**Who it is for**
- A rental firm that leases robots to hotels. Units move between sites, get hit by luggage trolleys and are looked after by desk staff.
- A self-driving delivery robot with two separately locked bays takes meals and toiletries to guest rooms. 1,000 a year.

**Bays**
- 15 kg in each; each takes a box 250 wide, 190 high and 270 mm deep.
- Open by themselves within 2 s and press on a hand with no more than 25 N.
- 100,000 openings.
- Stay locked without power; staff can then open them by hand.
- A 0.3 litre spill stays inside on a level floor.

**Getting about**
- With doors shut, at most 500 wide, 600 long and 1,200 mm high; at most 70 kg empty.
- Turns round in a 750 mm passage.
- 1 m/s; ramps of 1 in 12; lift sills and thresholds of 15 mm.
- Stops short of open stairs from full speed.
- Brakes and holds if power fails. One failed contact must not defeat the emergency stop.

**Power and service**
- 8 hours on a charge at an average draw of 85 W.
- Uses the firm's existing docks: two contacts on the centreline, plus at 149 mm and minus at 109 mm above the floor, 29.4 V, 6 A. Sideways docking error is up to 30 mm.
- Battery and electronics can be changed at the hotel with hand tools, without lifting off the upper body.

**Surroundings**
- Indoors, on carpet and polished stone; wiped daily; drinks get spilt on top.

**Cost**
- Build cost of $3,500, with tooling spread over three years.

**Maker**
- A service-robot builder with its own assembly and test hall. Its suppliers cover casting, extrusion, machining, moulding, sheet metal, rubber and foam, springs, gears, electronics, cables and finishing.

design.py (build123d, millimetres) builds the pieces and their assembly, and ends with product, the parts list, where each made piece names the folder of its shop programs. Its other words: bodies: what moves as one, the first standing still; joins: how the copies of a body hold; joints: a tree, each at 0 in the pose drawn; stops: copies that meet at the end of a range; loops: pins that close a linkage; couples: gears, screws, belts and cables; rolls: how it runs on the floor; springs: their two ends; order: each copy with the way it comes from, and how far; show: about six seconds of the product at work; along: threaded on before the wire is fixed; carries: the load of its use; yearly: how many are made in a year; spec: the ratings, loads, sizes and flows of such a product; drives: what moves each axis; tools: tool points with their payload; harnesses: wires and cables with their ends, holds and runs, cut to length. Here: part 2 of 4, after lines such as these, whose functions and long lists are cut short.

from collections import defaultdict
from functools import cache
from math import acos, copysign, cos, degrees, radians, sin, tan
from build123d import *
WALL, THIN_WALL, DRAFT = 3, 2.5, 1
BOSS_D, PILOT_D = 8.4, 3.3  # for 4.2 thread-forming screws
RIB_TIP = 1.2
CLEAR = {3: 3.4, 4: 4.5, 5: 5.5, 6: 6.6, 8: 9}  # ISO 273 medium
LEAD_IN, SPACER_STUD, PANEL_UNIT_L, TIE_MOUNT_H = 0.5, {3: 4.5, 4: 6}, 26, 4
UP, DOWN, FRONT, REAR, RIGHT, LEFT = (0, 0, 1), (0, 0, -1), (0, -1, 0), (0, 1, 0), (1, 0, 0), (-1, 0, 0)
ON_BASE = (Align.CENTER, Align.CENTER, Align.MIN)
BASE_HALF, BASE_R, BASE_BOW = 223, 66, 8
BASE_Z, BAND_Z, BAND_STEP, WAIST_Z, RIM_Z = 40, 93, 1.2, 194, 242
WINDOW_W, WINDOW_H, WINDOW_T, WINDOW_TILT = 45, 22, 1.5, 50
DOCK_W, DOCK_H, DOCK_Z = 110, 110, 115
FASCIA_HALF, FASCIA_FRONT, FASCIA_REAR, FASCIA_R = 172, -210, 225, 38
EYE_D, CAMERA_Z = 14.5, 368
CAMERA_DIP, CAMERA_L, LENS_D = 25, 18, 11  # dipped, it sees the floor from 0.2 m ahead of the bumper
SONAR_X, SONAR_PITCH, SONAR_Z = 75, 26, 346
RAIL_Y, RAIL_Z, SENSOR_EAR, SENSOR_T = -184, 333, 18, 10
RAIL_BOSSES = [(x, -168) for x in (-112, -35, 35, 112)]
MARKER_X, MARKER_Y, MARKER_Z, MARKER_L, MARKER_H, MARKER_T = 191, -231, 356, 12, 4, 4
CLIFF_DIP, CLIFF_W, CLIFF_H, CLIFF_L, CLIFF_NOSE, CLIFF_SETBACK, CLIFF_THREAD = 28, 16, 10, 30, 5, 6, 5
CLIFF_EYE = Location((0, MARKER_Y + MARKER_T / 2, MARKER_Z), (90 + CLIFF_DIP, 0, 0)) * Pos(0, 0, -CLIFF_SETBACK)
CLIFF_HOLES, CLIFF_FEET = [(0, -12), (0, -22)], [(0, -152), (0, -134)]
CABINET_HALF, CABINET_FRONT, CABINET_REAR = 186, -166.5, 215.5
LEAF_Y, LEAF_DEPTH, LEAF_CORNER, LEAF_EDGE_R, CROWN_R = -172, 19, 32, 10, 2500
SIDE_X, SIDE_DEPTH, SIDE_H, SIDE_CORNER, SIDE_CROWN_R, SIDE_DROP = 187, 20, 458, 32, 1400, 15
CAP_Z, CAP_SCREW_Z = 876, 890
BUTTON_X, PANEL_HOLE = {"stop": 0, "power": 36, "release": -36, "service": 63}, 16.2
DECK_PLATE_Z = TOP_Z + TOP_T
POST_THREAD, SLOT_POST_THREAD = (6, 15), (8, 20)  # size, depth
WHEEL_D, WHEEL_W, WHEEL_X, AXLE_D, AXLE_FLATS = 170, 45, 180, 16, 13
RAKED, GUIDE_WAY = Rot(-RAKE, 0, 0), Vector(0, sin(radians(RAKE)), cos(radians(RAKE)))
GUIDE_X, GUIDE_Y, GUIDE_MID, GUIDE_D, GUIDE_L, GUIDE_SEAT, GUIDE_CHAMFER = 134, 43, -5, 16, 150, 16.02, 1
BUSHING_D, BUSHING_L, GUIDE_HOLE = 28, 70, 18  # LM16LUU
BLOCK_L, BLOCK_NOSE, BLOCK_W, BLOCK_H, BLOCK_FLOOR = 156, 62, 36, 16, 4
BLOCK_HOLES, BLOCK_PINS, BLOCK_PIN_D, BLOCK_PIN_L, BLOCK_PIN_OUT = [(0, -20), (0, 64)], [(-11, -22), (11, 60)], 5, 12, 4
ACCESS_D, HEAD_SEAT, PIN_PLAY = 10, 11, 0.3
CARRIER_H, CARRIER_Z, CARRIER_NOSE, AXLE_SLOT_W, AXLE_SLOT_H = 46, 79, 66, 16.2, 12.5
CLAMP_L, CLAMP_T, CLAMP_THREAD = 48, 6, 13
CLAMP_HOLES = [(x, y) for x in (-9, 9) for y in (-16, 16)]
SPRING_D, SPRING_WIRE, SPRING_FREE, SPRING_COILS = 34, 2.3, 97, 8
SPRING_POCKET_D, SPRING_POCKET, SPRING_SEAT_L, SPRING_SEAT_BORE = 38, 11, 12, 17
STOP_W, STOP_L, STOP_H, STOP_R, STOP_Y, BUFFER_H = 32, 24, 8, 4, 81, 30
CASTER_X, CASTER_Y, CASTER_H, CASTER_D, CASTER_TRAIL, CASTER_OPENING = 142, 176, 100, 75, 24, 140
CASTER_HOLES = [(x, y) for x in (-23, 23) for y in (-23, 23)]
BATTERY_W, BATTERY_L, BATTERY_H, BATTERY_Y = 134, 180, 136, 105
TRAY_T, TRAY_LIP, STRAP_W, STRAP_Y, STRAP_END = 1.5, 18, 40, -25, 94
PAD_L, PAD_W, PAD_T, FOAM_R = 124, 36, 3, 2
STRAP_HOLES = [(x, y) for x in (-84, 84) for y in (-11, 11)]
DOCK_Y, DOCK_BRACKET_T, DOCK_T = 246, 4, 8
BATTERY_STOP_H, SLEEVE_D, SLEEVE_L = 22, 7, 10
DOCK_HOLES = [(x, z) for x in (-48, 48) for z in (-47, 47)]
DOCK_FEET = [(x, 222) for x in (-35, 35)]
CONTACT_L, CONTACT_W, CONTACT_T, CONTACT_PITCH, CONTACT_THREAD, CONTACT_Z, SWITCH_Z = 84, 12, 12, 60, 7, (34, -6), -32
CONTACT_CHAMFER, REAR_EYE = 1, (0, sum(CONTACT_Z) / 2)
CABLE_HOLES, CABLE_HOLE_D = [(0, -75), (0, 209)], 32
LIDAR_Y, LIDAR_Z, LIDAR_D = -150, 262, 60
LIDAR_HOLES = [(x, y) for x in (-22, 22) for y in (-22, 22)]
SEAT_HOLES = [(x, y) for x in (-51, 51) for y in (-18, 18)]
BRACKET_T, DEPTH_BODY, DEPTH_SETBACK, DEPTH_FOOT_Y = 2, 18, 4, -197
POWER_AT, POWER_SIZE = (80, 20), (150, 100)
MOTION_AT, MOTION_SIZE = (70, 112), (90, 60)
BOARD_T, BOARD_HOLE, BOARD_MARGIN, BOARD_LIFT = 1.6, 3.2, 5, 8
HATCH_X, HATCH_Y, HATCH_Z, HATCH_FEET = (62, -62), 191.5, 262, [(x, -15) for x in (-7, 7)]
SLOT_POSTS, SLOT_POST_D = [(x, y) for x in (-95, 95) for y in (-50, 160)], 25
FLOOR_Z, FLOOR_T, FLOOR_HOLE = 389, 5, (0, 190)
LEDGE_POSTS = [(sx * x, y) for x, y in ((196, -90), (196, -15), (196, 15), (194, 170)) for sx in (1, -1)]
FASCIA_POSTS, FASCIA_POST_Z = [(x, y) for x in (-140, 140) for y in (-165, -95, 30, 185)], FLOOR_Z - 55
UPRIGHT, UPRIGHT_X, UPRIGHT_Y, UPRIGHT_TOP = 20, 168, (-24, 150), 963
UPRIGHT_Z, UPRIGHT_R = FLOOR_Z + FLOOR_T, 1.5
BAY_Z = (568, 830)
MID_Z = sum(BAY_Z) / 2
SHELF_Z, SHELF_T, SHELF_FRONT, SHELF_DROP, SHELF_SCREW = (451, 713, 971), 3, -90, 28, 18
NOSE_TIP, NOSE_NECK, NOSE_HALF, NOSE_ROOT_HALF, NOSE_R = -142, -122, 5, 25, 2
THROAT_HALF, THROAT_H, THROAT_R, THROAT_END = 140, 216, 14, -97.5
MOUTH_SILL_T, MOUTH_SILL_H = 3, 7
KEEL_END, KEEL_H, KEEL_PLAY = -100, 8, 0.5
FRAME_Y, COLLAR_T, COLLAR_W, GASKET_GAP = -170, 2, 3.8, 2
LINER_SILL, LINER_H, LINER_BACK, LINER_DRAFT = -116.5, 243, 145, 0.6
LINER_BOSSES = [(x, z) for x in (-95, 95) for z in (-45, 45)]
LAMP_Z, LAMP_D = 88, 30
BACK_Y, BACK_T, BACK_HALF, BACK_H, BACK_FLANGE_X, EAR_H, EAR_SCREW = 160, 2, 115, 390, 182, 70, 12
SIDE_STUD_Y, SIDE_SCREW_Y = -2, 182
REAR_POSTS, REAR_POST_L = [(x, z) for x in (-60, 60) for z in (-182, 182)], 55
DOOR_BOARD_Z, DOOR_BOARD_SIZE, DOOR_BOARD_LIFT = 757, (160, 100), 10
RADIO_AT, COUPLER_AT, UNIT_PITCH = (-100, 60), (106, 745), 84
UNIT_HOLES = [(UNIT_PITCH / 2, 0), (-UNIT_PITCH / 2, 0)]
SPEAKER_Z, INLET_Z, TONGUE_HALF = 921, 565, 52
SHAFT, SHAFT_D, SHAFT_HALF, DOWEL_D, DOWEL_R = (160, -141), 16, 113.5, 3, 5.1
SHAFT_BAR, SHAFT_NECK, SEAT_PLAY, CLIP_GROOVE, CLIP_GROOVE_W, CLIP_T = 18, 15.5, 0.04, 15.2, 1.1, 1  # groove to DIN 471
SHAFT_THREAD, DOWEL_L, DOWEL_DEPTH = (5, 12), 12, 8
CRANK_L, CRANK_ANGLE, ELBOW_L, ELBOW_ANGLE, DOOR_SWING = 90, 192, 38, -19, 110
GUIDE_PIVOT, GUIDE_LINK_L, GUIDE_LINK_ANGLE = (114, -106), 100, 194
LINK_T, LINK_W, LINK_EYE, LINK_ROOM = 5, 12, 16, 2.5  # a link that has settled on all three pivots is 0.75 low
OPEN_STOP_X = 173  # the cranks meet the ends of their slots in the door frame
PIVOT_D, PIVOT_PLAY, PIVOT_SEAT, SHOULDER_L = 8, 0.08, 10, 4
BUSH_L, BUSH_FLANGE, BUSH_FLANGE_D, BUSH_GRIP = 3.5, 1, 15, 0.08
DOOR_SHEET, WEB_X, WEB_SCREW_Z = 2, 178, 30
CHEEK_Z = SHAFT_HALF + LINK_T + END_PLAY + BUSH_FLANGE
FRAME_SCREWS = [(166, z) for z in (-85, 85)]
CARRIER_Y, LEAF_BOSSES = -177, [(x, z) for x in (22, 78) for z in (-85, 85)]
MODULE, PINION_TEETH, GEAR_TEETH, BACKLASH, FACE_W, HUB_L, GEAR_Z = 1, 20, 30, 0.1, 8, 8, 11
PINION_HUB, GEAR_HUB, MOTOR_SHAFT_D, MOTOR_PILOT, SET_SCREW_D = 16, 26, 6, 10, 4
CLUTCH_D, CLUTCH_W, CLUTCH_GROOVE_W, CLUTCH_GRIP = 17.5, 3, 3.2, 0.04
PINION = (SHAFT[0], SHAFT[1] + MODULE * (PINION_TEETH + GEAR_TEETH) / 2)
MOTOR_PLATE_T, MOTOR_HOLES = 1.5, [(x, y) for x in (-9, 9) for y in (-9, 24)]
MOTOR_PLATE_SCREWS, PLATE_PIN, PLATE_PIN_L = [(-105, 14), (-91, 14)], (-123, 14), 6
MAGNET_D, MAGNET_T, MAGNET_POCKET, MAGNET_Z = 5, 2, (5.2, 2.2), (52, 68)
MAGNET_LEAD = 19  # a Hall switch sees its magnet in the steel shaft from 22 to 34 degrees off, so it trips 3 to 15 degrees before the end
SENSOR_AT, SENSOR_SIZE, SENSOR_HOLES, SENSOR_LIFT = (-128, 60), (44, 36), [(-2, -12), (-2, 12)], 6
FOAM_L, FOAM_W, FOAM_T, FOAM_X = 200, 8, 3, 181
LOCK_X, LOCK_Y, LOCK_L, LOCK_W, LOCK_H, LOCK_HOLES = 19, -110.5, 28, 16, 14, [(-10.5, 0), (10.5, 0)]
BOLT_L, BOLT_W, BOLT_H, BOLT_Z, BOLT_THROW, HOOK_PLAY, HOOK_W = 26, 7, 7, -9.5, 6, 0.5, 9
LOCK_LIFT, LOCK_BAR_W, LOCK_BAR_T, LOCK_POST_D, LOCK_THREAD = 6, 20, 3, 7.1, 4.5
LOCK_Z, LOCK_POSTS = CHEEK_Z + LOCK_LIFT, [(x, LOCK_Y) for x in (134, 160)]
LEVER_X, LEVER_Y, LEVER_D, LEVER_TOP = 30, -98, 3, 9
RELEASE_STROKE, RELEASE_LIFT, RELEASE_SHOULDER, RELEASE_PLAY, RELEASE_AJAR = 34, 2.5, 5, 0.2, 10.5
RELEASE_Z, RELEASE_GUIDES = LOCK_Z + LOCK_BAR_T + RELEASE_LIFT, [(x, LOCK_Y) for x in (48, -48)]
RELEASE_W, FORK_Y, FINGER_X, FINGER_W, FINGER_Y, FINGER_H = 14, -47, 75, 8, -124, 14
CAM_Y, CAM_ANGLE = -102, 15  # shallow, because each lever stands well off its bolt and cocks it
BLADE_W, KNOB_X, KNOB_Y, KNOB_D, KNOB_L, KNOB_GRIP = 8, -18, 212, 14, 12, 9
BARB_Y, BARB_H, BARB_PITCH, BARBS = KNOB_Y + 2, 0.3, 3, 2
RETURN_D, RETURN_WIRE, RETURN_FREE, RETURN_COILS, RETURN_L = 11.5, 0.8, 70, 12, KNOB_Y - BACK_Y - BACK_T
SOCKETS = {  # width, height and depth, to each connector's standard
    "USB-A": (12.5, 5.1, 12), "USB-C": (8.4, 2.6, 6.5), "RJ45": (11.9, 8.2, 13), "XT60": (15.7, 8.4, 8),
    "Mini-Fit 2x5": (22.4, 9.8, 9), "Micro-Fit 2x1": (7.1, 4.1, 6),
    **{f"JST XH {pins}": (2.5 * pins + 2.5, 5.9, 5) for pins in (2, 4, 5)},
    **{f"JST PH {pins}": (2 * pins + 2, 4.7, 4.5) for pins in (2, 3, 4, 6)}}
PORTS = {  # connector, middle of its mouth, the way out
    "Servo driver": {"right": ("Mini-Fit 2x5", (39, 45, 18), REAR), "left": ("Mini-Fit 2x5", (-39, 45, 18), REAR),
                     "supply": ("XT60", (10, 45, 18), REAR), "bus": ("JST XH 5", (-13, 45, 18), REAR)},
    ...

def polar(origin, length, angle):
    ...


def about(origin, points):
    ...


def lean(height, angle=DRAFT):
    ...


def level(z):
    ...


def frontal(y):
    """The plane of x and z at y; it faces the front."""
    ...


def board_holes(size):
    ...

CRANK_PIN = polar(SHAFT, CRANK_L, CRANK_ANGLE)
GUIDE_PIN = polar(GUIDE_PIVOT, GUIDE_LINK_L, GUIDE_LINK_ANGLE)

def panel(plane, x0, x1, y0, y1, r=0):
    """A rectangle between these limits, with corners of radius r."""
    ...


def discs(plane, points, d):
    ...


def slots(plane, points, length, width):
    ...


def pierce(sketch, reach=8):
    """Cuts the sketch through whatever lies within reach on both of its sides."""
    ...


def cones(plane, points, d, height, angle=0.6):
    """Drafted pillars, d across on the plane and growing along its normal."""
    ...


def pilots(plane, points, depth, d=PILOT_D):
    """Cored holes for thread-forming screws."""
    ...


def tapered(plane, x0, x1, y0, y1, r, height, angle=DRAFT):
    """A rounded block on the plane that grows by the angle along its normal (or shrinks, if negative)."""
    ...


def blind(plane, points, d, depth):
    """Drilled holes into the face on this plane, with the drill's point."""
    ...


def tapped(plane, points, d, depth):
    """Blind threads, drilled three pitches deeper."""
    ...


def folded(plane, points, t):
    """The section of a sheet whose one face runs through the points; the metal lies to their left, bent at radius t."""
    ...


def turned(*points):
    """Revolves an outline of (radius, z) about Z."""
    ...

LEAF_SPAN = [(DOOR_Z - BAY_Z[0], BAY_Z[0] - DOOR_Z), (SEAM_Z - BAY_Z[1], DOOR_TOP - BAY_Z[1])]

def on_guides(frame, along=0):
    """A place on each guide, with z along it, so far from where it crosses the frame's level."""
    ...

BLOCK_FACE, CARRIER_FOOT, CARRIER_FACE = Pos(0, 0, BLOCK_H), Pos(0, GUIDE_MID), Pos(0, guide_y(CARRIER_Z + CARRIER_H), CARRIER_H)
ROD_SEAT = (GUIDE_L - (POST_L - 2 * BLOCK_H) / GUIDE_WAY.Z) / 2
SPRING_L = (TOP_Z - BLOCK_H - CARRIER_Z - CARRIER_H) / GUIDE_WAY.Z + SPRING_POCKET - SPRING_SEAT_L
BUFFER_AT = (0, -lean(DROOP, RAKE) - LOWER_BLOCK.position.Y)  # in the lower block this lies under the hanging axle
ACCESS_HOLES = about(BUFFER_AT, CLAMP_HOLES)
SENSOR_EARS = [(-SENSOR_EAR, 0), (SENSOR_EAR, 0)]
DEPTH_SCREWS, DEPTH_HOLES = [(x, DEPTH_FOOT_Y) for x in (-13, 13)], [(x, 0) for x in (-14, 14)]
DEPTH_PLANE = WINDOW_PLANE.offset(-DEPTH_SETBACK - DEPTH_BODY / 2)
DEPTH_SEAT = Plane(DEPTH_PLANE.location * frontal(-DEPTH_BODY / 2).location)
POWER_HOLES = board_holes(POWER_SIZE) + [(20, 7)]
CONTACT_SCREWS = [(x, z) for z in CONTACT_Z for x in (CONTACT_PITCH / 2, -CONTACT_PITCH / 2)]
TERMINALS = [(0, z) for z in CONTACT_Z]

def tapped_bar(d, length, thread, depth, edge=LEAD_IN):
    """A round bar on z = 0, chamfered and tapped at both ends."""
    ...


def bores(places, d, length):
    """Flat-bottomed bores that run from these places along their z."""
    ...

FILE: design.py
def make_wheel_carrier():
    """The bushings are seated at its foot, so that the buffer has room to give before they reach the spring seats."""
    with BuildPart() as carrier:
        extrude(panel(Plane.XY, -BLOCK_W / 2, BLOCK_W / 2, -CARRIER_NOSE, BLOCK_L - CARRIER_NOSE), CARRIER_H)
        Box(BLOCK_W, AXLE_SLOT_W, AXLE_SLOT_H, align=ON_BASE, mode=Mode.SUBTRACT)
        bores(on_guides(CARRIER_FACE, -SPRING_POCKET), SPRING_POCKET_D, CARRIER_H)
        bores(on_guides(CARRIER_FOOT), BUSHING_D, GUIDE_L)
        bores(on_guides(CARRIER_FOOT, -GUIDE_HOLE), GUIDE_HOLE, GUIDE_L)
        with Locations(*on_guides(CARRIER_FACE, -SPRING_POCKET - LEAD_IN)):
            Cone(BUSHING_D / 2, BUSHING_D / 2 + LEAD_IN, LEAD_IN, align=ON_BASE, mode=Mode.SUBTRACT)
        tapped(-Plane.XY, CLAMP_HOLES, 5, CLAMP_THREAD)
    return carrier.part


def make_end_block():
    with BuildPart() as block:
        extrude(panel(Plane.XY, -BLOCK_W / 2, BLOCK_W / 2, -BLOCK_NOSE, BLOCK_L - BLOCK_NOSE), BLOCK_H)
        bores(on_guides(BLOCK_FACE, -ROD_SEAT), GUIDE_SEAT, BLOCK_H)
        bores(on_guides(BLOCK_FACE, -ROD_SEAT), CLEAR[6], -BLOCK_FLOOR)
        bores(on_guides(BLOCK_FACE, -ROD_SEAT - BLOCK_FLOOR), HEAD_SEAT, -BLOCK_H)
        pierce(discs(Plane.XY, ACCESS_HOLES, ACCESS_D), BLOCK_H)
        pierce(discs(Plane.XY, BLOCK_PINS, BLOCK_PIN_D), BLOCK_H)
        pierce(discs(Plane.XY, [*BLOCK_HOLES, BUFFER_AT], 6), BLOCK_H)
    return block.part


def make_spring_seat():
    """A collar on the guide. Its mitred end lies on the upper block, and the spring on its square end."""
    with BuildPart() as seat:
        add(ring(SPRING_D, SPRING_SEAT_BORE, 2 * SPRING_SEAT_L))
        split(bisect_by=Plane(Pos(0, 0, SPRING_SEAT_L) * RAKED.inverse()), keep=Keep.BOTTOM)
    return seat.part


def make_axle_clamp():
    with BuildPart() as clamp:
        extrude(panel(Plane.XY, -BLOCK_W / 2, BLOCK_W / 2, -CLAMP_L / 2, CLAMP_L / 2, 3), CLAMP_T)
        pierce(discs(Plane.XY, CLAMP_HOLES, CLEAR[5]))
    return clamp.part


def make_guide_rod():
    with BuildPart() as rod:
        tapped_bar(GUIDE_D, GUIDE_L, *POST_THREAD, GUIDE_CHAMFER)
    return rod.part


def ring(outer, inner, height):
    with BuildPart() as sleeve:
        turned((inner / 2, 0), (outer / 2, 0), (outer / 2, height), (inner / 2, height))
    return sleeve.part


def make_wheel_spring():
    return ring(SPRING_D, SPRING_D - 2 * SPRING_WIRE, SPRING_L)


def make_droop_stop():
    with BuildPart() as pad:
        extrude(panel(Plane.XY, -STOP_W / 2, STOP_W / 2, -STOP_L / 2, STOP_L / 2, STOP_R), STOP_H)
    return pad.part


TRAY_Y, STRAP_H = BATTERY_L / 2 + 1.5, BATTERY_H + PAD_T - 1


def make_battery_tray():
    """Open at the rear: the pack slides in under the strap, and the charging panel shuts it in."""
    with BuildPart() as tray:
        extrude(folded(Plane.YZ, [(BATTERY_L / 2, TRAY_T), (-TRAY_Y, TRAY_T), (-TRAY_Y, TRAY_LIP)], TRAY_T), BATTERY_W / 2, both=True)
        extrude(panel(Plane.XY, -STRAP_END, STRAP_END, STRAP_Y - STRAP_W / 2, STRAP_Y + STRAP_W / 2, 3), TRAY_T)
        pierce(discs(Plane.XY, about((0, STRAP_Y), STRAP_HOLES), CLEAR[5]))
    return tray.part


def make_battery_strap():
    x = BATTERY_W / 2 + 0.5
    with BuildPart() as strap:
        extrude(folded(Plane.XZ, [(-STRAP_END, 0), (-x, 0), (-x, STRAP_H), (x, STRAP_H), (x, 0), (STRAP_END, 0)], TRAY_T), STRAP_W / 2, both=True)
        pierce(discs(Plane.XY, STRAP_HOLES, CLEAR[5]))
    return strap.part


def make_battery_pad():
    with BuildPart() as pad:
        extrude(panel(Plane.XY, -PAD_L / 2, PAD_L / 2, -PAD_W / 2, PAD_W / 2, FOAM_R), PAD_T)
    return pad.part


def make_contact_bracket():
    face = Plane((0, 0, DOCK_Z - BASE_Z), x_dir=(1, 0, 0), z_dir=(0, -1, 0))
    stop, top = BATTERY_Y + BATTERY_L / 2 + 0.5 - DOCK_Y, DOCK_Z + DOCK_H / 2 - BASE_Z
    with BuildPart() as bracket:
        extrude(folded(Plane.YZ, [(stop, BATTERY_STOP_H), (stop, 0), (0, 0), (0, top)], DOCK_BRACKET_T), DOCK_W / 2, both=True)
        pierce(panel(face, -38, 38, -48, 44, 6))
        pierce(discs(face, DOCK_HOLES, 4))
        pierce(discs(Plane.XY, about((0, -DOCK_Y), DOCK_FEET), CLEAR[5]))
    return bracket.part


def make_contact_block():
    with BuildPart() as block:
        extrude(panel(Plane.XY, -DOCK_W / 2, DOCK_W / 2, -DOCK_H / 2, DOCK_H / 2, 6), DOCK_T)
        pierce(discs(Plane.XY, DOCK_HOLES + CONTACT_SCREWS, CLEAR[4]))
        pierce(discs(Plane.XY, TERMINALS, SLEEVE_D + 0.2))  # brass sleeves stand 2 proud, so that no terminal is clamped on plastic
        pierce(discs(Plane.XY, [REAR_EYE], LENS_D + 0.5))
        pierce(discs(Plane.XY, about(REAR_EYE, SENSOR_EARS), CLEAR[3]))
        pierce(discs(Plane.XY, [(0, SWITCH_Z)], PANEL_HOLE))  # IEC 60947-5-1 D16
    return block.part


def make_charging_contact():
    with BuildPart() as contact:
        extrude(slots(Plane.XY, [(0, 0)], CONTACT_L, CONTACT_W), -CONTACT_T)
        chamfer(contact.faces().sort_by(Axis.Z)[0].edges(), CONTACT_CHAMFER)
        tapped(Plane.XY, [(CONTACT_PITCH / 2, 0), (0, 0), (-CONTACT_PITCH / 2, 0)], 4, CONTACT_THREAD)
    return contact.part


def make_lidar_seat():
    high, half, end = LIDAR_Z - DECK_PLATE_Z - BRACKET_T, 36, 60
    with BuildPart() as seat:
        extrude(folded(Plane.XZ, [(-end, 0), (-half, 0), (-half, high), (half, high), (half, 0), (end, 0)], BRACKET_T), LIDAR_D / 2, both=True)
        pierce(discs(Plane.XY, SEAT_HOLES, CLEAR[4]))
        pierce(discs(level(high), LIDAR_HOLES, CLEAR[3]))
    return seat.part


def make_camera_bracket():
    seat, foot = DEPTH_SEAT.origin, DECK_PLATE_Z + BRACKET_T
    tip, knee = seat + DEPTH_PLANE.z_dir * 7, seat.Y + lean(seat.Z - foot, WINDOW_TILT)
    with BuildPart() as bracket:
        extrude(folded(Plane.YZ, [(DEPTH_FOOT_Y + 9, foot), (knee, foot), (tip.Y, tip.Z)], BRACKET_T), 22, both=True)
        pierce(discs(level(foot), DEPTH_SCREWS, CLEAR[4]), 3)
        pierce(discs(DEPTH_SEAT, DEPTH_HOLES, CLEAR[3]), 3)
    return bracket.part


def make_hatch_bracket():
    high = HATCH_Z - DECK_PLATE_Z
    with BuildPart() as bracket:
        extrude(folded(Plane.YZ, [(-23, 0), (0, 0), (0, high + 9)], BRACKET_T), 14, both=True)
        pierce(discs(Plane.XY, HATCH_FEET, CLEAR[4]))
        pierce(discs(Plane.XZ, [(0, high)], 5.4))  # self-clinching nut M4
    return bracket.part


SONARS = [(SONAR_X, SONAR_Z), (-SONAR_X, SONAR_Z)]
SONAR_SCREWS = [at for sonar in SONARS for at in about(sonar, SENSOR_EARS)]
CAMERA_SEAT = Plane(Location((0, FASCIA_FRONT + 2, CAMERA_Z), (90 + CAMERA_DIP, 0, 0))).offset(-CAMERA_L)


def make_sensor_rail():
    seat, tip = CAMERA_SEAT.origin, CAMERA_SEAT.from_local_coords((0, 10))
    knee = seat.Z - lean(RAIL_Y - seat.Y, 90 - CAMERA_DIP)
    with BuildPart() as rail:
        extrude(folded(Plane.YZ, [(tip.Y, tip.Z), (RAIL_Y, knee), (RAIL_Y, RAIL_Z), (RAIL_Y + 24, RAIL_Z)], BRACKET_T), 122, both=True)
        pierce(discs(level(RAIL_Z), RAIL_BOSSES, CLEAR[4]))
        pierce(discs(frontal(RAIL_Y), SONAR_SCREWS, CLEAR[3]))
        for x, z in SONARS:
            pierce(panel(frontal(RAIL_Y), x - 9, x + 9, z - 3, z + 7, 2))
        pierce(discs(CAMERA_SEAT, SENSOR_EARS, CLEAR[3]), 3)
        pierce(panel(CAMERA_SEAT, -9, 9, -5, 5, 2), 3)
    return rail.part


def make_cliff_bracket():
    seat = Plane(CLIFF_EYE * frontal(CLIFF_H / 2).location)
    tip, foot = seat.from_local_coords((0, -CLIFF_NOSE - 2)), FLOOR_Z - BRACKET_T
    knee = tip.Y + lean(foot - tip.Z, 90 - CLIFF_DIP)
    with BuildPart() as bracket:
        extrude(folded(Plane.YZ, [(tip.Y, tip.Z), (knee, foot), (CLIFF_FEET[-1][1] + 8, foot)], BRACKET_T), CLIFF_W / 2, both=True)
        pierce(discs(level(foot), CLIFF_FEET, CLEAR[4]))
        pierce(discs(seat, CLIFF_HOLES, CLEAR[3]))
    return bracket.part


def circuit_board(size, holes=None):
    with BuildPart() as board:
        Box(*size, BOARD_T, align=ON_BASE)
        pierce(discs(Plane.XY, holes or board_holes(size), BOARD_HOLE))
    return board.part


def make_power_board():
    return circuit_board(POWER_SIZE, POWER_HOLES)


def make_motion_board():
    return circuit_board(MOTION_SIZE)


def make_door_board():
    return circuit_board(DOOR_BOARD_SIZE, DOOR_BOARD_HOLES)


def make_end_sensor_board():
    return circuit_board(SENSOR_SIZE, SENSOR_HOLES)


# ======== The cabinet's frame and bays

UPRIGHTS = [(x, y) for y in UPRIGHT_Y for x in (UPRIGHT_X, -UPRIGHT_X)]
RADIO_SCREWS, SPEAKER_SCREWS = about(RADIO_AT, UNIT_HOLES), about((0, SPEAKER_Z), UNIT_HOLES)
CLIFF_SCREWS = [at for x in (MARKER_X, -MARKER_X) for at in about((x, 0), CLIFF_FEET)]
DOOR_BOARD_HOLES = board_holes(DOOR_BOARD_SIZE) + [(0, 0)]
EAR_SCREWS = [(x, z + EAR_SCREW) for x in (UPRIGHT_X, -UPRIGHT_X) for z in BAY_Z]
LINER_SCREWS = [point for z in BAY_Z for point in about((0, z), LINER_BOSSES)]
REAR_SCREWS = about((0, MID_Z), REAR_POSTS)
SIDE_SCREWS = [(SIDE_SCREW_Y, z - SIDE_DROP) for z in BAY_Z]
SHELF_HOLES, WEB_HOLES = [z - SHELF_SCREW for z in SHELF_Z], [z + way * WEB_SCREW_Z for z in BAY_Z for way in (1, -1)]
LINER_HALF, LINER_R, GASKET_H = THROAT_HALF + THIN_WALL, THROAT_R + THIN_WALL, THROAT_H + 2 * THIN_WALL
COLLAR_RIM = (-LINER_HALF, LINER_HALF, LINER_SILL, LINER_SILL + LINER_H, LINER_R)
GASKET_RIM, MOUTH = ((w - LINER_HALF, LINER_HALF - w, w - GASKET_H / 2, GASKET_H / 2 - w, LINER_R - w) for w in (0, COLLAR_W))
SHELF_HALF, LINER_FRONT = UPRIGHT_X - UPRIGHT / 2, THROAT_END + GASKET_GAP + COLLAR_T


def make_cabinet_floor():
    with BuildPart() as floor:
        with BuildSketch() as outline:
            Polygon((0, -203), (164, -203), (164, -165), (202, -165), (202, 195), (164, 195), (164, 222), (0, 222), align=None)
            fillet(outline.vertices().filter_by_position(Axis.X, 1, BASE_HALF), 12)
            mirror(about=Plane.YZ)
        extrude(amount=FLOOR_T)
        pierce(discs(Plane.XY, SLOT_POSTS + UPRIGHTS, CLEAR[8]))
        pierce(discs(Plane.XY, LEDGE_POSTS + FASCIA_POSTS + CLIFF_SCREWS, 4))
        pierce(discs(Plane.XY, [FLOOR_HOLE], CABLE_HOLE_D))
    return floor.part


def make_upright():
    with BuildPart() as upright:
        with BuildSketch():
            RectangleRounded(UPRIGHT, UPRIGHT, UPRIGHT_R)
        extrude(amount=UPRIGHT_TOP - UPRIGHT_Z)
        tapped(-Plane.XY, [(0, 0)], *SLOT_POST_THREAD)
        pierce(discs(Plane.YZ, [(0, z - UPRIGHT_Z) for z in SHELF_HOLES], CLEAR[5]), UPRIGHT)
        pierce(discs(Plane.YZ, [(0, z - UPRIGHT_Z) for z in WEB_HOLES], 5), UPRIGHT)
        pierce(discs(Plane.YZ, [(0, CAP_SCREW_Z - UPRIGHT_Z)], 4), UPRIGHT)
        pierce(discs(Plane.XZ, [(0, z + EAR_SCREW - UPRIGHT_Z) for z in BAY_Z], 5), UPRIGHT)
    return upright.part


def make_shelf():
    """Its nose reaches forward between the leaf carriers, and bears the sill of the door frame."""
    with BuildPart() as shelf:
        extrude(folded(frontal(BACK_Y - 1), [(SHELF_HALF, -SHELF_DROP), (SHELF_HALF, 0), (-SHELF_HALF, 0), (-SHELF_HALF, -SHELF_DROP)], SHELF_T),
                BACK_Y - 1 - SHELF_FRONT, dir=(0, -1, 0))
        with BuildSketch() as nose:
            Polygon((0, NOSE_TIP), (NOSE_HALF, NOSE_TIP), (NOSE_HALF, NOSE_NECK), (NOSE_ROOT_HALF, SHELF_FRONT), (0, SHELF_FRONT), align=None)
            fillet(nose.vertices().group_by(Axis.X)[1], NOSE_R)
            mirror(about=Plane.YZ)
        extrude(amount=-SHELF_T)
        pierce(discs(Plane.YZ, [(y, -SHELF_SCREW) for y in UPRIGHT_Y], 6.4), CABINET_HALF)  # self-clinching nuts M5
        pierce(discs(Plane.XY, RADIO_SCREWS, 3))
    return shelf.part


def make_back_plate():
    face, x = frontal(BACK_Y), BACK_FLANGE_X
    with BuildPart() as plate:
        extrude(panel(face, -BACK_HALF, BACK_HALF, MID_Z - BACK_H / 2, MID_Z + BACK_H / 2, 8), -BACK_T)
        extrude(panel(face, -TONGUE_HALF, TONGUE_HALF, MID_Z, SHELF_Z[2], 8), -BACK_T)
        for z in BAY_Z:
            extrude(folded(level(z), [(-x, SIDE_SCREW_Y + 10), (-x, BACK_Y), (x, BACK_Y), (x, SIDE_SCREW_Y + 10)], BACK_T), EAR_H / 2, both=True)
        pierce(discs(face, EAR_SCREWS, CLEAR[5]))
        pierce(discs(face, LINER_SCREWS, CLEAR[4]))
        pierce(discs(face, REAR_SCREWS + SPEAKER_SCREWS, 5.4))  # self-clinching nuts M4
        pierce(discs(face, about((0, DOOR_BOARD_Z), DOOR_BOARD_HOLES), 4.2))  # self-clinching standoffs M3
        for z in BAY_Z:
            pierce(discs(face, [(0, z + LAMP_Z)], LAMP_D + 10))
            pierce(panel(face, KNOB_X - BLADE_W / 2 - 0.5, KNOB_X + BLADE_W / 2 + 0.5, z + RELEASE_Z - 0.5, z + RELEASE_Z + DOOR_SHEET + 0.5, 0.5))
        pierce(discs(Plane.YZ, SIDE_SCREWS, CLEAR[4]), CABINET_HALF)
    return plate.part


def throat(inset, y0, y1):
    """The passage of a door frame between these depths, inset from the outside of its wall."""
    inset += lean(y1 - FRAME_Y) - THIN_WALL
    return tapered(frontal(y1), inset - THROAT_HALF, THROAT_HALF - inset, inset - THROAT_H / 2, THROAT_H / 2 - inset, THROAT_R - inset, y1 - y0)


def door_frame(bay):
    meet = (BAY_Z[1] - BAY_Z[0] - 0.6) / 2
    low, high = (-meet, LEAF_SPAN[1][1]) if bay else (LEAF_SPAN[0][0], meet)
    back = FRAME_Y + WALL
    root = RIB_TIP / 2 + lean(KEEL_END - back, LINER_DRAFT)
    with BuildPart() as frame:
        with BuildSketch(frontal(FRAME_Y)) as face:
            add(panel(Plane.XY, -CABINET_HALF, CABINET_HALF, low, high))
            if bay:
                fillet(face.vertices().group_by(Axis.Y)[-1], LEAF_CORNER)
            for sx, sz in ((1, 1), (1, -1), (-1, 1), (-1, -1)):  # slots for the links
                for reach, top in ((112, CHEEK_Z + 6.5), (OPEN_STOP_X, SHAFT_HALF + LINK_T + LINK_ROOM)):
                    add(panel(Plane.XY, sx * 5, sx * reach, sz * (SHAFT_HALF - LINK_ROOM), sz * top, 1), mode=Mode.SUBTRACT)
            add(discs(Plane.XY, [(sx * x, z) for x, z in FRAME_SCREWS for sx in (1, -1)], CLEAR[4]), mode=Mode.SUBTRACT)
        extrude(amount=-WALL)
        add(throat(0, FRAME_Y, THROAT_END))
        with BuildSketch(level(SHELF_Z[bay] - BAY_Z[bay] + KEEL_PLAY)):  # a keel, by which a loaded sill bears on the shelf's nose
            Polygon((-root, back), (root, back), (RIB_TIP / 2, KEEL_END), (-RIB_TIP / 2, KEEL_END), align=None)
        extrude(amount=KEEL_H)
        add(throat(THIN_WALL, FRAME_Y - 1, THROAT_END + 1), mode=Mode.SUBTRACT)
    return frame.part


def make_lower_door_frame():
    return door_frame(0)


def make_upper_door_frame():
    return door_frame(1)


def make_mouth_sill():
    """Cemented across the mouth of a door frame, whose drafted floor falls outward. It turns a spill back over the liner's lower sill."""
    inset = lean(MOUTH_SILL_T)
    with BuildPart() as sill:
        extrude(panel(frontal(FRAME_Y + MOUTH_SILL_T), inset - THROAT_HALF, THROAT_HALF - inset, inset - THROAT_H / 2, 0, THROAT_R - inset), MOUTH_SILL_T)
        split(bisect_by=level(MOUTH_SILL_H - THROAT_H / 2), keep=Keep.BOTTOM)
    return sill.part


def liner_form(inset):
    half = LINER_HALF - inset
    with BuildPart() as form:
        add(tapered(frontal(LINER_FRONT), -half, half, LINER_SILL + inset, LINER_SILL + LINER_H - inset, LINER_R - inset,
                    LINER_FRONT - LINER_BACK + inset, -LINER_DRAFT))
        fillet(form.faces().sort_by(Axis.Y)[-1].edges(), 10 - inset)
    return form.part


def make_bay_liner():
    end = LINER_BACK - 12
    root = RIB_TIP / 2 + lean(end - LINER_FRONT, LINER_DRAFT)
    with BuildPart() as liner:
        add(liner_form(0))
        with BuildSketch(level(SHELF_Z[0] - BAY_Z[0])):  # runners that bear on the shelf
            with GridLocations(55, 0, 5, 1):
                Polygon((-root, LINER_FRONT), (root, LINER_FRONT), (RIB_TIP / 2, end), (-RIB_TIP / 2, end), align=None)
        extrude(amount=4)
        add(cones(frontal(BACK_Y), LINER_BOSSES, BOSS_D, BACK_Y - LINER_BACK + 1))
        pilots(frontal(BACK_Y), LINER_BOSSES, BACK_Y - LINER_BACK + 0.5)
        add(liner_form(THIN_WALL), mode=Mode.SUBTRACT)
        pierce(discs(frontal(LINER_BACK), [(0, LAMP_Z)], LAMP_D))
    return liner.part


def mouth_frame(rim, t):
    with BuildPart() as frame:
        extrude(panel(Plane.XY, *rim), t)
        pierce(panel(Plane.XY, *MOUTH))
    return frame.part


def make_liner_collar():
    """Cemented to the liner's rim. Its sill makes the liner's floor a tray that holds 0.4 litres of a spill."""
    return mouth_frame(COLLAR_RIM, COLLAR_T)


def make_throat_gasket():
    return mouth_frame(GASKET_RIM, FOAM_T)


# ======== The door drives

def make_door_bracket():
    x, z = WEB_X + DOOR_SHEET, CHEEK_Z + DOOR_SHEET
    front, rear, tip = SHAFT[1] - 11, GUIDE_PIVOT[1] + 10, GUIDE_PIVOT[0] - 10
    web = Plane.YZ.offset(WEB_X)
    with BuildPart() as bracket:
        extrude(folded(frontal(rear), [(tip, -z), (x, -z), (x, z), (tip, z)], DOOR_SHEET), rear - front, dir=(0, -1, 0))
        with BuildSketch() as cheek:
            Polygon((x, front + 7), (x, rear), (tip, rear), (tip, GUIDE_PIVOT[1] - 7), (SHAFT[0] - 8, front),
                    (SHAFT[0] + 7, front), (SHAFT[0] + 14, front + 7), align=None)
            fillet(cheek.vertices().filter_by_position(Axis.X, 0, SHAFT[0]), 7)
        extrude(amount=z, both=True, mode=Mode.INTERSECT)
        extrude(folded(Plane.XY, [(x - 22, FRAME_Y + WALL), (x, FRAME_Y + WALL), (x, rear)], DOOR_SHEET), 100, both=True)
        extrude(panel(web, front, SIDE_STUD_Y + 8, -45, 45, 5), DOOR_SHEET)
        pierce(discs(Plane.XY, [SHAFT, GUIDE_PIVOT], PIVOT_SEAT), z)
        pierce(discs(frontal(FRAME_Y), FRAME_SCREWS, 5.4))  # self-clinching nuts M4
        pierce(discs(web, MOTOR_PLATE_SCREWS, 5.4))
        pierce(discs(web, [PLATE_PIN], DOWEL_D))
        pierce(discs(Plane.XY, LOCK_POSTS, LOCK_POST_D), z)  # self-clinching standoffs M4, in the cheek that lies on top
        pierce(discs(web, SENSOR_POSTS, 4.2))  # self-clinching standoffs M3
        pierce(discs(web, [(UPRIGHT_Y[0], way * WEB_SCREW_Z) for way in (1, -1)], CLEAR[5]))
        pierce(slots(web, [(SIDE_STUD_Y + 7, way * SIDE_DROP) for way in (1, -1)], 20, 4.8))  # the side shell's stud hooks in
    return bracket.part


SENSOR_POSTS = [(SENSOR_AT[0] - u, SENSOR_AT[1] + v) for u, v in SENSOR_HOLES]


def make_motor_plate():
    """The motor's pilot and a pin in the bracket set the centre distance of the gears."""
    with BuildPart() as plate:
        extrude(folded(frontal(PINION[1] + 32), [(SHAFT[0] - 16, 0), (WEB_X, 0), (WEB_X, 22)], MOTOR_PLATE_T), 47, dir=(0, -1, 0))
        pierce(discs(Plane.XY, [PINION], MOTOR_PILOT))
        pierce(discs(Plane.YZ.offset(WEB_X), [PLATE_PIN], DOWEL_D))
        pierce(discs(Plane.XY, about(PINION, MOTOR_HOLES), CLEAR[3]))
        pierce(discs(Plane.YZ.offset(WEB_X), MOTOR_PLATE_SCREWS, CLEAR[4]))
    return plate.part


SEAT_Z = SHAFT_HALF + GEAR_Z
CLIP_Z = SEAT_Z + FACE_W + HUB_L
SHAFT_PROFILE = [(SHAFT_BAR / 2, SEAT_Z), ((SHAFT_D - SEAT_PLAY) / 2, SEAT_Z), ((SHAFT_D - SEAT_PLAY) / 2, CLIP_Z + 3), (SHAFT_NECK / 2, CLIP_Z + 5),
                 (SHAFT_NECK / 2, 2 * SHAFT_HALF - LEAD_IN), (SHAFT_NECK / 2 - LEAD_IN, 2 * SHAFT_HALF)]


def make_door_shaft():
    """The gear passes freely over the neck, and sits on a turned seat between the shoulder and a circlip."""
    with BuildPart() as shaft:
        turned((0, 0), (SHAFT_BAR / 2 - LEAD_IN, 0), (SHAFT_BAR / 2, LEAD_IN), *SHAFT_PROFILE, (0, 2 * SHAFT_HALF))
        add([Pos(0, 0, z) * ring(SHAFT_BAR + 1, CLIP_GROOVE, CLIP_GROOVE_W) for z in (SEAT_Z, CLIP_Z)], mode=Mode.SUBTRACT)
        for z, way in ((2 * SHAFT_HALF, 1), (0, -1)):
            tapped(Plane((0, 0, z), z_dir=(0, 0, way)), [(0, 0)], *SHAFT_THREAD)
            blind(Plane((*polar((0, 0), DOWEL_R, CRANK_ANGLE + ELBOW_ANGLE), z), z_dir=(0, 0, way)), [(0, 0)], DOWEL_D, DOWEL_DEPTH)
        for seat in MAGNET_SEATS:
            blind(seat, [(0, 0)], *MAGNET_POCKET)
    return shaft.part


MAGNET_SEATS = [Plane((*polar((0, 0), SHAFT_NECK / 2, angle), SHAFT_HALF + z), z_dir=(*polar((0, 0), 1, angle), 0))
                for z, angle in zip(MAGNET_Z, (MAGNET_LEAD, -DOOR_SWING - MAGNET_LEAD))]

def link_outline(points):
    with BuildSketch() as outline:
        for a, b in zip(points, points[1:]):
            SlotCenterPoint(((a[0] + b[0]) / 2, (a[1] + b[1]) / 2), b, LINK_W)
        with Locations(points[0], points[-1]):
            Circle(LINK_EYE / 2)
    return outline.sketch


def make_door_crank():
    """Its elbow clears the cabinet's corner when the leaf is open."""
    with BuildPart() as crank:
        extrude(link_outline([(0, 0), polar((0, 0), ELBOW_L, ELBOW_ANGLE), (CRANK_L, 0)]), LINK_T)
        pierce(discs(Plane.XY, [(0, 0)], 5.1))
        pierce(discs(Plane.XY, [polar((0, 0), DOWEL_R, ELBOW_ANGLE)], DOWEL_D))
        pierce(discs(Plane.XY, [(CRANK_L, 0)], 5))
    return crank.part


def make_guide_link():
    ends = [(0, 0), (GUIDE_LINK_L, 0)]
    with BuildPart() as link:
        extrude(link_outline(ends), LINK_T)
        pierce(discs(Plane.XY, ends, 5))
    return link.part


def make_lock_link():
    """The upper guide link. Its hook shuts behind the lock's bolt; the ramp on the hook's back pushes the bolt aside."""
    tip, throat_x, face = LOCK_X + LOCK_L / 2 + 1.2, LOCK_X + LOCK_L / 2 + BOLT_THROW + 1.2, LOCK_Y + BOLT_W / 2 + HOOK_PLAY
    back, root = throat_x + HOOK_W, GUIDE_PIVOT[1] - lean(GUIDE_PIVOT[0] - throat_x, GUIDE_LINK_ANGLE)
    with BuildPart() as link:
        add(make_guide_link())
        with BuildSketch(Plane((Pos(*GUIDE_PIVOT) * Rot(0, 0, GUIDE_LINK_ANGLE)).inverse())) as hook:
            Polygon((throat_x, root), (back, root), (back, face + HOOK_W), (throat_x, face + HOOK_W), (tip, face + 1), (tip, face), (throat_x, face), align=None)
            fillet(hook.vertices().sort_by_distance((back, face + HOOK_W))[0], 5)
            fillet(hook.vertices().sort_by_distance((throat_x, face))[0], 1)
        extrude(amount=LINK_T)
    return link.part


LOCKS = [(LOCK_X, LOCK_Y), (-LOCK_X, LOCK_Y)]
LOCK_SCREWS = [at for lock in LOCKS for at in about(lock, LOCK_HOLES)]
LOCK_BAR_SCREWS = [(side * x, y) for side in (1, -1) for x, y in LOCK_POSTS]


def make_lock_bar():
    """It ties the two door brackets of a bay together above the throat, and both locks hang under it."""
    half = LOCK_POSTS[-1][0] + 7
    with BuildPart() as bar:
        extrude(panel(Plane.XY, -half, half, LOCK_Y - LOCK_BAR_W / 2, LOCK_Y + LOCK_BAR_W / 2, 3), LOCK_BAR_T)
        pierce(discs(Plane.XY, LOCK_BAR_SCREWS, CLEAR[4]))
        pierce(discs(Plane.XY, LOCK_SCREWS, CLEAR[3]))
        pierce(discs(Plane.XY, RELEASE_GUIDES, 5))
        for x, y in LOCKS:  # for the plugs
            pierce(panel(Plane.XY, x - 5.8, x + 5.8, y - 3.1, y + 3.1, 1))
    return bar.part


def make_release_slide():
    """Pushed from behind, its fork cams both locks' levers inward; its fingers then meet the leaf carriers and push the leaves ajar.
    Barbs on its tail bite into the knob, and hold it against the return spring."""
    mouth, dwell = LEVER_X + LEVER_D, LEVER_X + LEVER_D / 2 - BOLT_THROW + 0.3
    edge, front, neck = FINGER_X + FINGER_W / 2, FINGER_Y + 5, BACK_Y - 10
    cam_end, slot = CAM_Y + (mouth - dwell) / tan(radians(CAM_ANGLE)), PIVOT_D + RELEASE_PLAY
    barbs = [(w, BARB_Y + k * BARB_PITCH) for k in range(BARBS) for w in (BLADE_W, BLADE_W + 2 * BARB_H)]
    tip = [(BLADE_W, BARB_Y + BARBS * BARB_PITCH), (BLADE_W - 2 * LEAD_IN, KNOB_Y + KNOB_GRIP)]
    tail = [(RELEASE_W, FORK_Y), (RELEASE_W, neck - 10), (BLADE_W, neck), *barbs, *tip]
    with BuildPart() as slide:
        with BuildSketch() as outline:
            Polygon((0, FORK_Y - RELEASE_W), (dwell, FORK_Y - RELEASE_W), (dwell, cam_end), (mouth, CAM_Y), (mouth, front),
                    (edge, front), (edge, LEVER_Y), (mouth + RELEASE_W, FORK_Y), (0, FORK_Y), align=None)
            fillet(outline.vertices().filter_by(lambda v: v.X > 1 and v.Y > front + 1), 3)
            mirror(about=Plane.YZ)
            Polygon(*[(KNOB_X + side * w / 2, y) for side in (1, -1) for w, y in tail[::side]], align=None)
            with Locations(*about((0, RELEASE_STROKE / 2), RELEASE_GUIDES)):
                SlotOverall(RELEASE_STROKE + PIVOT_D, slot, rotation=90, mode=Mode.SUBTRACT)
        extrude(amount=DOOR_SHEET)
        for x in (FINGER_X, -FINGER_X):
            extrude(folded(Plane.YZ.offset(x), [(front, DOOR_SHEET), (FINGER_Y, DOOR_SHEET), (FINGER_Y, DOOR_SHEET - FINGER_H)], DOOR_SHEET), FINGER_W / 2, both=True)
    return slide.part


def make_release_spring():
    return ring(RETURN_D, RETURN_D - 2 * RETURN_WIRE, RETURN_L)


def make_leaf_carrier():
    z, x0, x1, tip = CHEEK_Z + DOOR_SHEET, 7.5, 88, GUIDE_PIN[1] + 10
    with BuildPart() as carrier:
        extrude(folded(Plane.YZ.offset(x0), [(tip, z), (CARRIER_Y, z), (CARRIER_Y, -z), (tip, -z)], DOOR_SHEET), x1 - x0, dir=(1, 0, 0))
        with BuildSketch() as tab:
            Polygon((x0, CARRIER_Y), (x1, CARRIER_Y), (x1, CRANK_PIN[1] + 5), (GUIDE_PIN[0] + 7, tip), (x0, tip), align=None)
            fillet(tab.vertices().filter_by_position(Axis.Y, FRAME_Y, 0), 7)
        extrude(amount=z, both=True, mode=Mode.INTERSECT)
        pierce(discs(Plane.XY, [CRANK_PIN, GUIDE_PIN], PIVOT_SEAT), z)
        pierce(discs(frontal(CARRIER_Y), LEAF_BOSSES, CLEAR[4]))
        pierce(panel(frontal(CARRIER_Y), x0 + 20, x1 - 20, -65, 65, 12))
    return carrier.part


def spur_outline(plane, teeth):
    """Involute teeth of 20 degrees, ISO 53."""
    pitch_r = MODULE * teeth / 2
    base_r, tip_r, root_r = pitch_r * cos(radians(20)), pitch_r + MODULE, pitch_r - 1.25 * MODULE
    involute = lambda r: degrees(tan(acos(base_r / r)) - acos(base_r / r))
    half = lambda r: 90 / teeth - degrees(BACKLASH / 2 / pitch_r) + involute(pitch_r) - involute(max(r, base_r))
    with BuildSketch(plane) as outline:
        with BuildLine():
            for k in range(teeth):
                spot = lambda r, side, tooth=k: polar((0, 0), r, 360 * tooth / teeth + side * half(r))
                for side in (-1, 1):
                    Line(spot(root_r, side), spot(base_r, side))
                    Spline(*[spot(r, side) for r in (base_r, pitch_r, pitch_r + MODULE / 2, tip_r)])
                ThreePointArc(spot(tip_r, -1), spot(tip_r, 0), spot(tip_r, 1))
                RadiusArc(spot(root_r, 1), spot(root_r, -1, k + 1), -root_r)
        make_face()
    return outline.sketch


def make_door_gear():
    """It drives the shaft through a tolerance ring, which slips before a hand on the open leaf can strip the worm."""
    with BuildPart() as gear:
        extrude(spur_outline(Plane.XY, GEAR_TEETH), FACE_W)
        Cylinder(GEAR_HUB / 2, FACE_W + HUB_L, align=ON_BASE)
        with Locations((0, 0, FACE_W + HUB_L)):
            CounterSinkHole(SHAFT_D / 2, SHAFT_D / 2 + LEAD_IN, counter_sink_angle=90)
        pierce(discs(level((FACE_W + HUB_L) / 2), [(0, 0)], CLUTCH_D), CLUTCH_GROOVE_W / 2)
    return gear.part


def make_door_pinion():
    with BuildPart() as pinion:
        extrude(spur_outline(Plane.XY, PINION_TEETH), FACE_W)
        Cylinder(PINION_HUB / 2, FACE_W + HUB_L, align=ON_BASE)
        with Locations((0, 0, FACE_W + HUB_L)):
            CounterSinkHole(MOTOR_SHAFT_D / 2, MOTOR_SHAFT_D / 2 + LEAD_IN, counter_sink_angle=90)
        extrude(discs(Plane.YZ, [(0, FACE_W + HUB_L / 2)], SET_SCREW_D), PINION_HUB, mode=Mode.SUBTRACT)
    return pinion.part


def make_door_seal():
    with BuildPart() as seal:
        extrude(panel(Plane.XY, -FOAM_W / 2, FOAM_W / 2, -FOAM_L / 2, FOAM_L / 2, FOAM_R), FOAM_T)
    return seal.part


# ======== Bought parts, to their catalogue sizes

BUTTON_HEADS = {3: (5.7, 1.65, 2), 4: (7.6, 2.2, 2.5), 5: (9.5, 2.75, 3), 6: (10.5, 3.3, 4), 8: (14, 4.4, 5)}  # ISO 7380: across, high, key


def hexagon(z, flats):
    with BuildSketch(level(z)) as sketch:
        RegularPolygon(flats / 2, 6, major_radius=False)
    return sketch.sketch


def cuboid(w, l, z0, z1, r=0, at=(0, 0), mode=Mode.ADD):
    extrude(panel(level(z0), at[0] - w / 2, at[0] + w / 2, at[1] - l / 2, at[1] + l / 2, r), z1 - z0, mode=mode)


def port_plane(at, out):
    return Plane(at, x_dir=REAR if out[0] else RIGHT, z_dir=out)


def sockets(unit):
    for kind, at, out in PORTS[unit].values():
        width, height, depth = SOCKETS[kind]
        extrude(panel(port_plane(at, out), -width / 2, width / 2, -height / 2, height / 2), -depth, mode=Mode.SUBTRACT)
        extrude(panel(port_plane(at, out).offset(-depth), 1.5 - width / 2, width / 2 - 1.5, -0.35, 0.35), depth - 1)  # the row of contacts


def make_screw(d, length):
    across, high, key = BUTTON_HEADS[d]
    with BuildPart() as screw:
        with BuildSketch(Plane.XZ):
            with BuildLine():
                Polyline((0.6 * key, high), (0, high), (0, -length), (0.38 * d, -length), (d / 2, 0.12 * d - length), (d / 2, 0), (across / 2, 0), (across / 2, 0.15 * high))
                RadiusArc((across / 2, 0.15 * high), (0.6 * key, high), -0.42 * across)
            make_face()
        revolve(axis=Axis.Z)
        extrude(hexagon(high, key), -0.6 * high, mode=Mode.SUBTRACT)
    return screw.part


def make_tapping_screw(d, length):
    r, high = {3.5: (3.3, 2.9), 4.2: (4, 3.5)}[d]
    with BuildPart() as screw:
        turned((0, -length), (0.4, -length), (d / 2, 0.8 * d - length), (d / 2, 0), (r, 0), (r, 0.57 * high), (0.9 * r, 0.86 * high),
               (0.65 * r, high), (0, high))
        cuboid(d, 1, high / 2, high, mode=Mode.SUBTRACT)
        cuboid(1, d, high / 2, high, mode=Mode.SUBTRACT)
    return screw.part


def make_shoulder_screw(thread, shoulder=SHOULDER_L):
    with BuildPart() as screw:
        r = (PIVOT_D - PIVOT_PLAY) / 2
        turned((0, -shoulder - thread), (2.5, -shoulder - thread), (2.5, -shoulder), (r, -shoulder), (r, 0), (6, 0), (6, 2), (5.5, 2.5), (0, 2.5))
        extrude(hexagon(2.5, 3), -2.5, mode=Mode.SUBTRACT)
    return screw.part


def make_set_screw():
    with BuildPart() as screw:
        turned((0, -5), (1.55, -5), (2, -4.5), (2, 0), (0, 0))
        extrude(hexagon(0, 2), -2, mode=Mode.SUBTRACT)
    return screw.part


def make_spacer(d, length):
    with BuildPart() as spacer:
        extrude(hexagon(0, {3: 5.5, 4: 7}[d]), length)
        extrude(discs(Plane.XY, [(0, 0)], d), -SPACER_STUD[d])
        extrude(discs(level(length), [(0, 0)], d), -min(length - 1, 10), mode=Mode.SUBTRACT)
    return spacer.part


def make_pivot_bush():
    r, length = (PIVOT_SEAT + BUSH_GRIP) / 2, BUSH_L - BUSH_FLANGE
    with BuildPart() as bush:
        turned((PIVOT_D / 2, -length), (r - 0.3, -length), (r, 0.3 - length), (r, 0), (BUSH_FLANGE_D / 2, 0),
               (BUSH_FLANGE_D / 2, BUSH_FLANGE), (PIVOT_D / 2, BUSH_FLANGE))
    return bush.part


def make_ball_bushing():
    with BuildPart() as bushing:
        Cylinder((BUSHING_D - 0.02) / 2, BUSHING_L, align=ON_BASE)
        pierce(discs(Plane.XY, [(0, 0)], GUIDE_D + 0.04), BUSHING_L)
        chamfer(bushing.edges().filter_by(GeomType.CIRCLE), LEAD_IN)
    return bushing.part


def make_circlip():
    with BuildPart() as clip:
        extrude(discs(Plane.XY, [(0, 0.4)], CLIP_GROOVE + 3.6), CLIP_T)
        cuboid(8.5, 4.5, 0, CLIP_T, 1.5, at=(0, -9))
        pierce(discs(Plane.XY, [(0, 0)], CLIP_GROOVE))
        pierce(discs(Plane.XY, [(-2.4, -9.3), (2.4, -9.3)], 1.7))
        pierce(panel(Plane.XY, -0.6, 0.6, -SHAFT_D, 0))
    return clip.part


def make_door_lock():
    """It hangs under z = 0, and throws its bolt toward +x."""
    with BuildPart() as lock:
        cuboid(LOCK_L, LOCK_W, -LOCK_H, 0, 1)
        add(bolt_form(0.05, BOLT_THROW), mode=Mode.SUBTRACT)
        pierce(lever_way(0.2, BOLT_THROW), LOCK_W)
        extrude(discs(Plane.XY, LOCK_HOLES, 3), -LOCK_THREAD, mode=Mode.SUBTRACT)
        sockets("Door lock")
    return lock.part


def bolt_form(play, travel):
    """The bolt, as thrown; with play and travel, its room in the case."""
    nose = Plane.YZ.offset(LOCK_L / 2 + BOLT_THROW)
    with BuildPart() as bolt:
        extrude(panel(nose, -BOLT_W / 2 - play, BOLT_W / 2 + play, BOLT_Z - BOLT_H / 2 - play, BOLT_Z + BOLT_H / 2 + play), -BOLT_L - travel)
    return bolt.part


def lever_way(play, travel):
    x, half = LEVER_X - LOCK_X, LEVER_D / 2 + play
    return panel(Plane.XZ, x - half - travel, x + half, BOLT_Z - half, BOLT_Z + half)


def make_lock_bolt():
    with BuildPart() as bolt:
        add(bolt_form(0, 0))
        pierce(lever_way(0, 0))
    return bolt.part


def make_lock_lever():
    """The lock's hand release, which sits in the bolt from either side."""
    reach = LEVER_Y - LOCK_Y
    with BuildPart() as lever:
        extrude(panel(level(BOLT_Z), -LEVER_D / 2, LEVER_D / 2, -BOLT_W / 2, reach), LEVER_D / 2, both=True)
        extrude(discs(level(LEVER_TOP), [(0, reach)], LEVER_D), BOLT_Z - LEVER_D / 2 - LEVER_TOP)
    return lever.part


def make_release_knob():
    with BuildPart() as knob:
        Cylinder(KNOB_D / 2, KNOB_L, align=ON_BASE)
        fillet(knob.faces().sort_by(Axis.Z)[-1].edges(), 2)
        cuboid(BLADE_W, DOOR_SHEET, 0, KNOB_GRIP, mode=Mode.SUBTRACT)
    return knob.part


def make_tolerance_ring():
    with BuildPart() as strip:
        add(ring(CLUTCH_D + CLUTCH_GRIP, SHAFT_D - SEAT_PLAY - CLUTCH_GRIP, CLUTCH_W))
        pierce(panel(Plane.XY, 0, CLUTCH_D, -1.5, 1.5), CLUTCH_W)
    return strip.part


def make_lock_nut(d):
    flats, body, high = {4: (7, 3.2, 5), 6: (10, 5.2, 7)}[d]
    with BuildPart() as nut:
        extrude(hexagon(0, flats), body)
        turned((0, body), (0.47 * flats, body), (0.47 * flats, 0.9 * high), (0.4 * flats, high), (0, high))
        pierce(discs(Plane.XY, [(0, 0)], d))
    return nut.part


def make_clinch_nut(d):
    shank, r = {4: (2.7, 3.95), 5: (3.2, 4.35)}[d]
    with BuildPart() as nut:
        turned((d / 2, -0.9), (shank, -0.9), (shank, 0), (r, 0), (r, 2), (d / 2, 2))
    return nut.part


def make_magnet(d, t):
    with BuildPart() as magnet:
        Cylinder(d / 2, t, align=ON_BASE)
        chamfer(magnet.edges().filter_by(GeomType.CIRCLE), 0.2)
    return magnet.part


def make_grommet(t):
    r = CABLE_HOLE_D / 2
    with BuildPart() as grommet:
        turned((r - 2, -2), (r + 2, -2), (r + 2, 0), (r, 0), (r, t), (r + 2, t), (r + 2, t + 2), (r - 2, t + 2))
    return grommet.part


def make_tie_mount():
    with BuildPart() as mount:
        cuboid(12.5, 12.5, 0, 1.2, 1.5)
        cuboid(4, 8, 1.2, TIE_MOUNT_H)
        cuboid(4, 4, 1.2, TIE_MOUNT_H - 1, mode=Mode.SUBTRACT)
    return mount.part


def make_bump_buffer():
    with BuildPart() as buffer:
        turned((0, -BUFFER_H), (7, -BUFFER_H), (10, -2), (10, 0), (3, 0), (3, 12), (0, 12))
    return buffer.part


AXLE_END = WHEEL_X - GUIDE_X + BLOCK_W / 2 + 4


def make_hub_stator():
    """The fixed shaft with its wound stack of 27 teeth; z points outward."""
    with BuildPart() as stator:
        turned((0, -AXLE_END), (AXLE_D / 2, -AXLE_END), (AXLE_D / 2, -27), (8.5, -27), (8.5, -14), (12, -14), (12, -2), (36, -2), (36, -11),
               (41, -11), (41, 11), (36, 11), (36, 2), (12, 2), (12, 11), (8.5, 11), (8.5, 18), (0, 18))
        with PolarLocations(49, 27):
            Box(17, 7.5, 24)
        for way in (1, -1):
            cuboid(4, AXLE_D, -AXLE_END, GUIDE_X + BLOCK_W / 2 - WHEEL_X, at=(way * (AXLE_FLATS / 2 + 2), 0), mode=Mode.SUBTRACT)
    return stator.part


def make_hub_rotor():
    """The shell with its 30 magnets, two bearing seats and screwed cover."""
    with BuildPart() as rotor:
        turned((0, 19), (13, 19), (13, 18.1), (15, 18.1), (15, 11.1), (19, 11.1), (19, 16), (61.5, 16), (61.5, -16), (19, -16), (19, -14.1),
               (15, -14.1), (15, -21.1), (13, -21.1), (13, -22), (8.7, -22), (8.7, -25),
               (20, -25), (25, -20), (66, -20), (66, 20), (25, 20), (22, 22), (0, 22))
        with PolarLocations(60.2, 30):
            Box(3.6, 10, 22)
        extrude(discs(level(-20), [polar((0, 0), 58, angle) for angle in range(0, 360, 60)], 7), -2)
    return rotor.part


def make_hub_bearing():
    with BuildPart() as bearing:
        turned((8.53, 0), (10.2, 0), (10.2, 0.5), (13.3, 0.5), (13.3, 0), (15, 0), (15, 7), (13.3, 7), (13.3, 6.5), (10.2, 6.5), (10.2, 7), (8.53, 7))
    return bearing.part


def make_hub_encoder():
    """The ring board on the stator's web, with the encoder's read head and the three Hall sensors."""
    with BuildPart() as encoder:
        turned((20, 2), (35, 2), (35, 3.6), (20, 3.6))
        cuboid(8, 10, 3.6, 15, at=(-26, 0))
        with Locations((0, 0, 3.6)), PolarLocations(33, 3, -20, 60):
            Box(1.5, 4, 5, align=ON_BASE)
    return encoder.part


def make_hub_brake():
    """The spring-applied brake on the stator's web, which acts on the shell's cover."""
    with BuildPart() as brake:
        turned((12, -2), (35, -2), (35, -15.8), (21, -15.8), (21, -13), (12, -13))
    return brake.part


def make_hub_tyre():
    with BuildPart() as tyre:
        with BuildSketch(Plane.XZ) as section:
            add(panel(Plane.XY, 66, WHEEL_D / 2, -WHEEL_W / 2, WHEEL_W / 2))
            fillet(section.vertices().group_by(Axis.X)[-1], 7)
            with Locations(*[(WHEEL_D / 2, z) for z in (-10, -3.5, 3.5, 10)]):
                Rectangle(4, 2, mode=Mode.SUBTRACT)
        revolve(axis=Axis.Z)
    return tyre.part


CASTER_AXLE = (CASTER_TRAIL, CASTER_D / 2 - CASTER_H)


def make_caster_plate():
    with BuildPart() as plate:
        cuboid(60, 60, -3, 0, 6)
        turned((0, -3), (0, -18), (9, -18), (9, -15.1), (5, -15.1), (5, -8), (22, -8), (22, -3))
        pierce(discs(Plane.XY, CASTER_HOLES, CLEAR[6]))
    return plate.part


def make_caster_fork():
    y, z = CASTER_AXLE
    with BuildPart() as fork:
        with BuildSketch(Plane.YZ):
            Polygon((-15, -12), (y - 8, z - 4), (y + 9, z), (y - 6, -12), align=None)
            with Locations(CASTER_AXLE):
                Circle(9)
        extrude(amount=16, both=True)
        cuboid(27, CASTER_H, -CASTER_H, -15, mode=Mode.SUBTRACT)
        extrude(discs(level(-15), [(0, 0)], 46), 6.95)
        extrude(discs(Plane.YZ, [CASTER_AXLE], 8), 17, both=True)
        pierce(discs(level(-12), [(0, 0)], 10.1))
    return fork.part


def make_caster_wheel():
    with BuildPart() as wheel:
        with BuildSketch(Plane.XZ) as section:
            half = [(4.05, 13.3), (10, 13.3), (12, 6), (22, 6), (24, 12), (CASTER_D / 2, 12)]
            Polygon(*[(r, -z) for r, z in half], *half[::-1], align=None)
            fillet(section.vertices().group_by(Axis.X)[-1], 6)
        revolve(axis=Axis.Z)
    return wheel.part


def make_door_motor():
    with BuildPart() as motor:
        cuboid(32, 46, -25, 0, 3, at=(0, 8))
        extrude(discs(frontal(31), [(0, -12.5)], 24.4), -31)
        extrude(discs(frontal(62), [(0, -12.5)], 22), -5)  # the encoder
        extrude(discs(Plane.XY, MOTOR_HOLES, 3), -6, mode=Mode.SUBTRACT)
        extrude(discs(Plane.XY, [(0, 0)], MOTOR_PILOT - SEAT_PLAY), MOTOR_PLATE_T)
        pierce(discs(Plane.XY, [(0, 0)], MOTOR_SHAFT_D + 0.05), 20.05)
        sockets("Door motor")
    return motor.part


def make_door_motor_shaft():
    with BuildPart() as shaft:
        extrude(discs(level(-20), [(0, 0)], MOTOR_SHAFT_D - 0.02), 38)
        cuboid(1, MOTOR_SHAFT_D, 3, 18, at=(-MOTOR_SHAFT_D / 2, 0), mode=Mode.SUBTRACT)
    return shaft.part
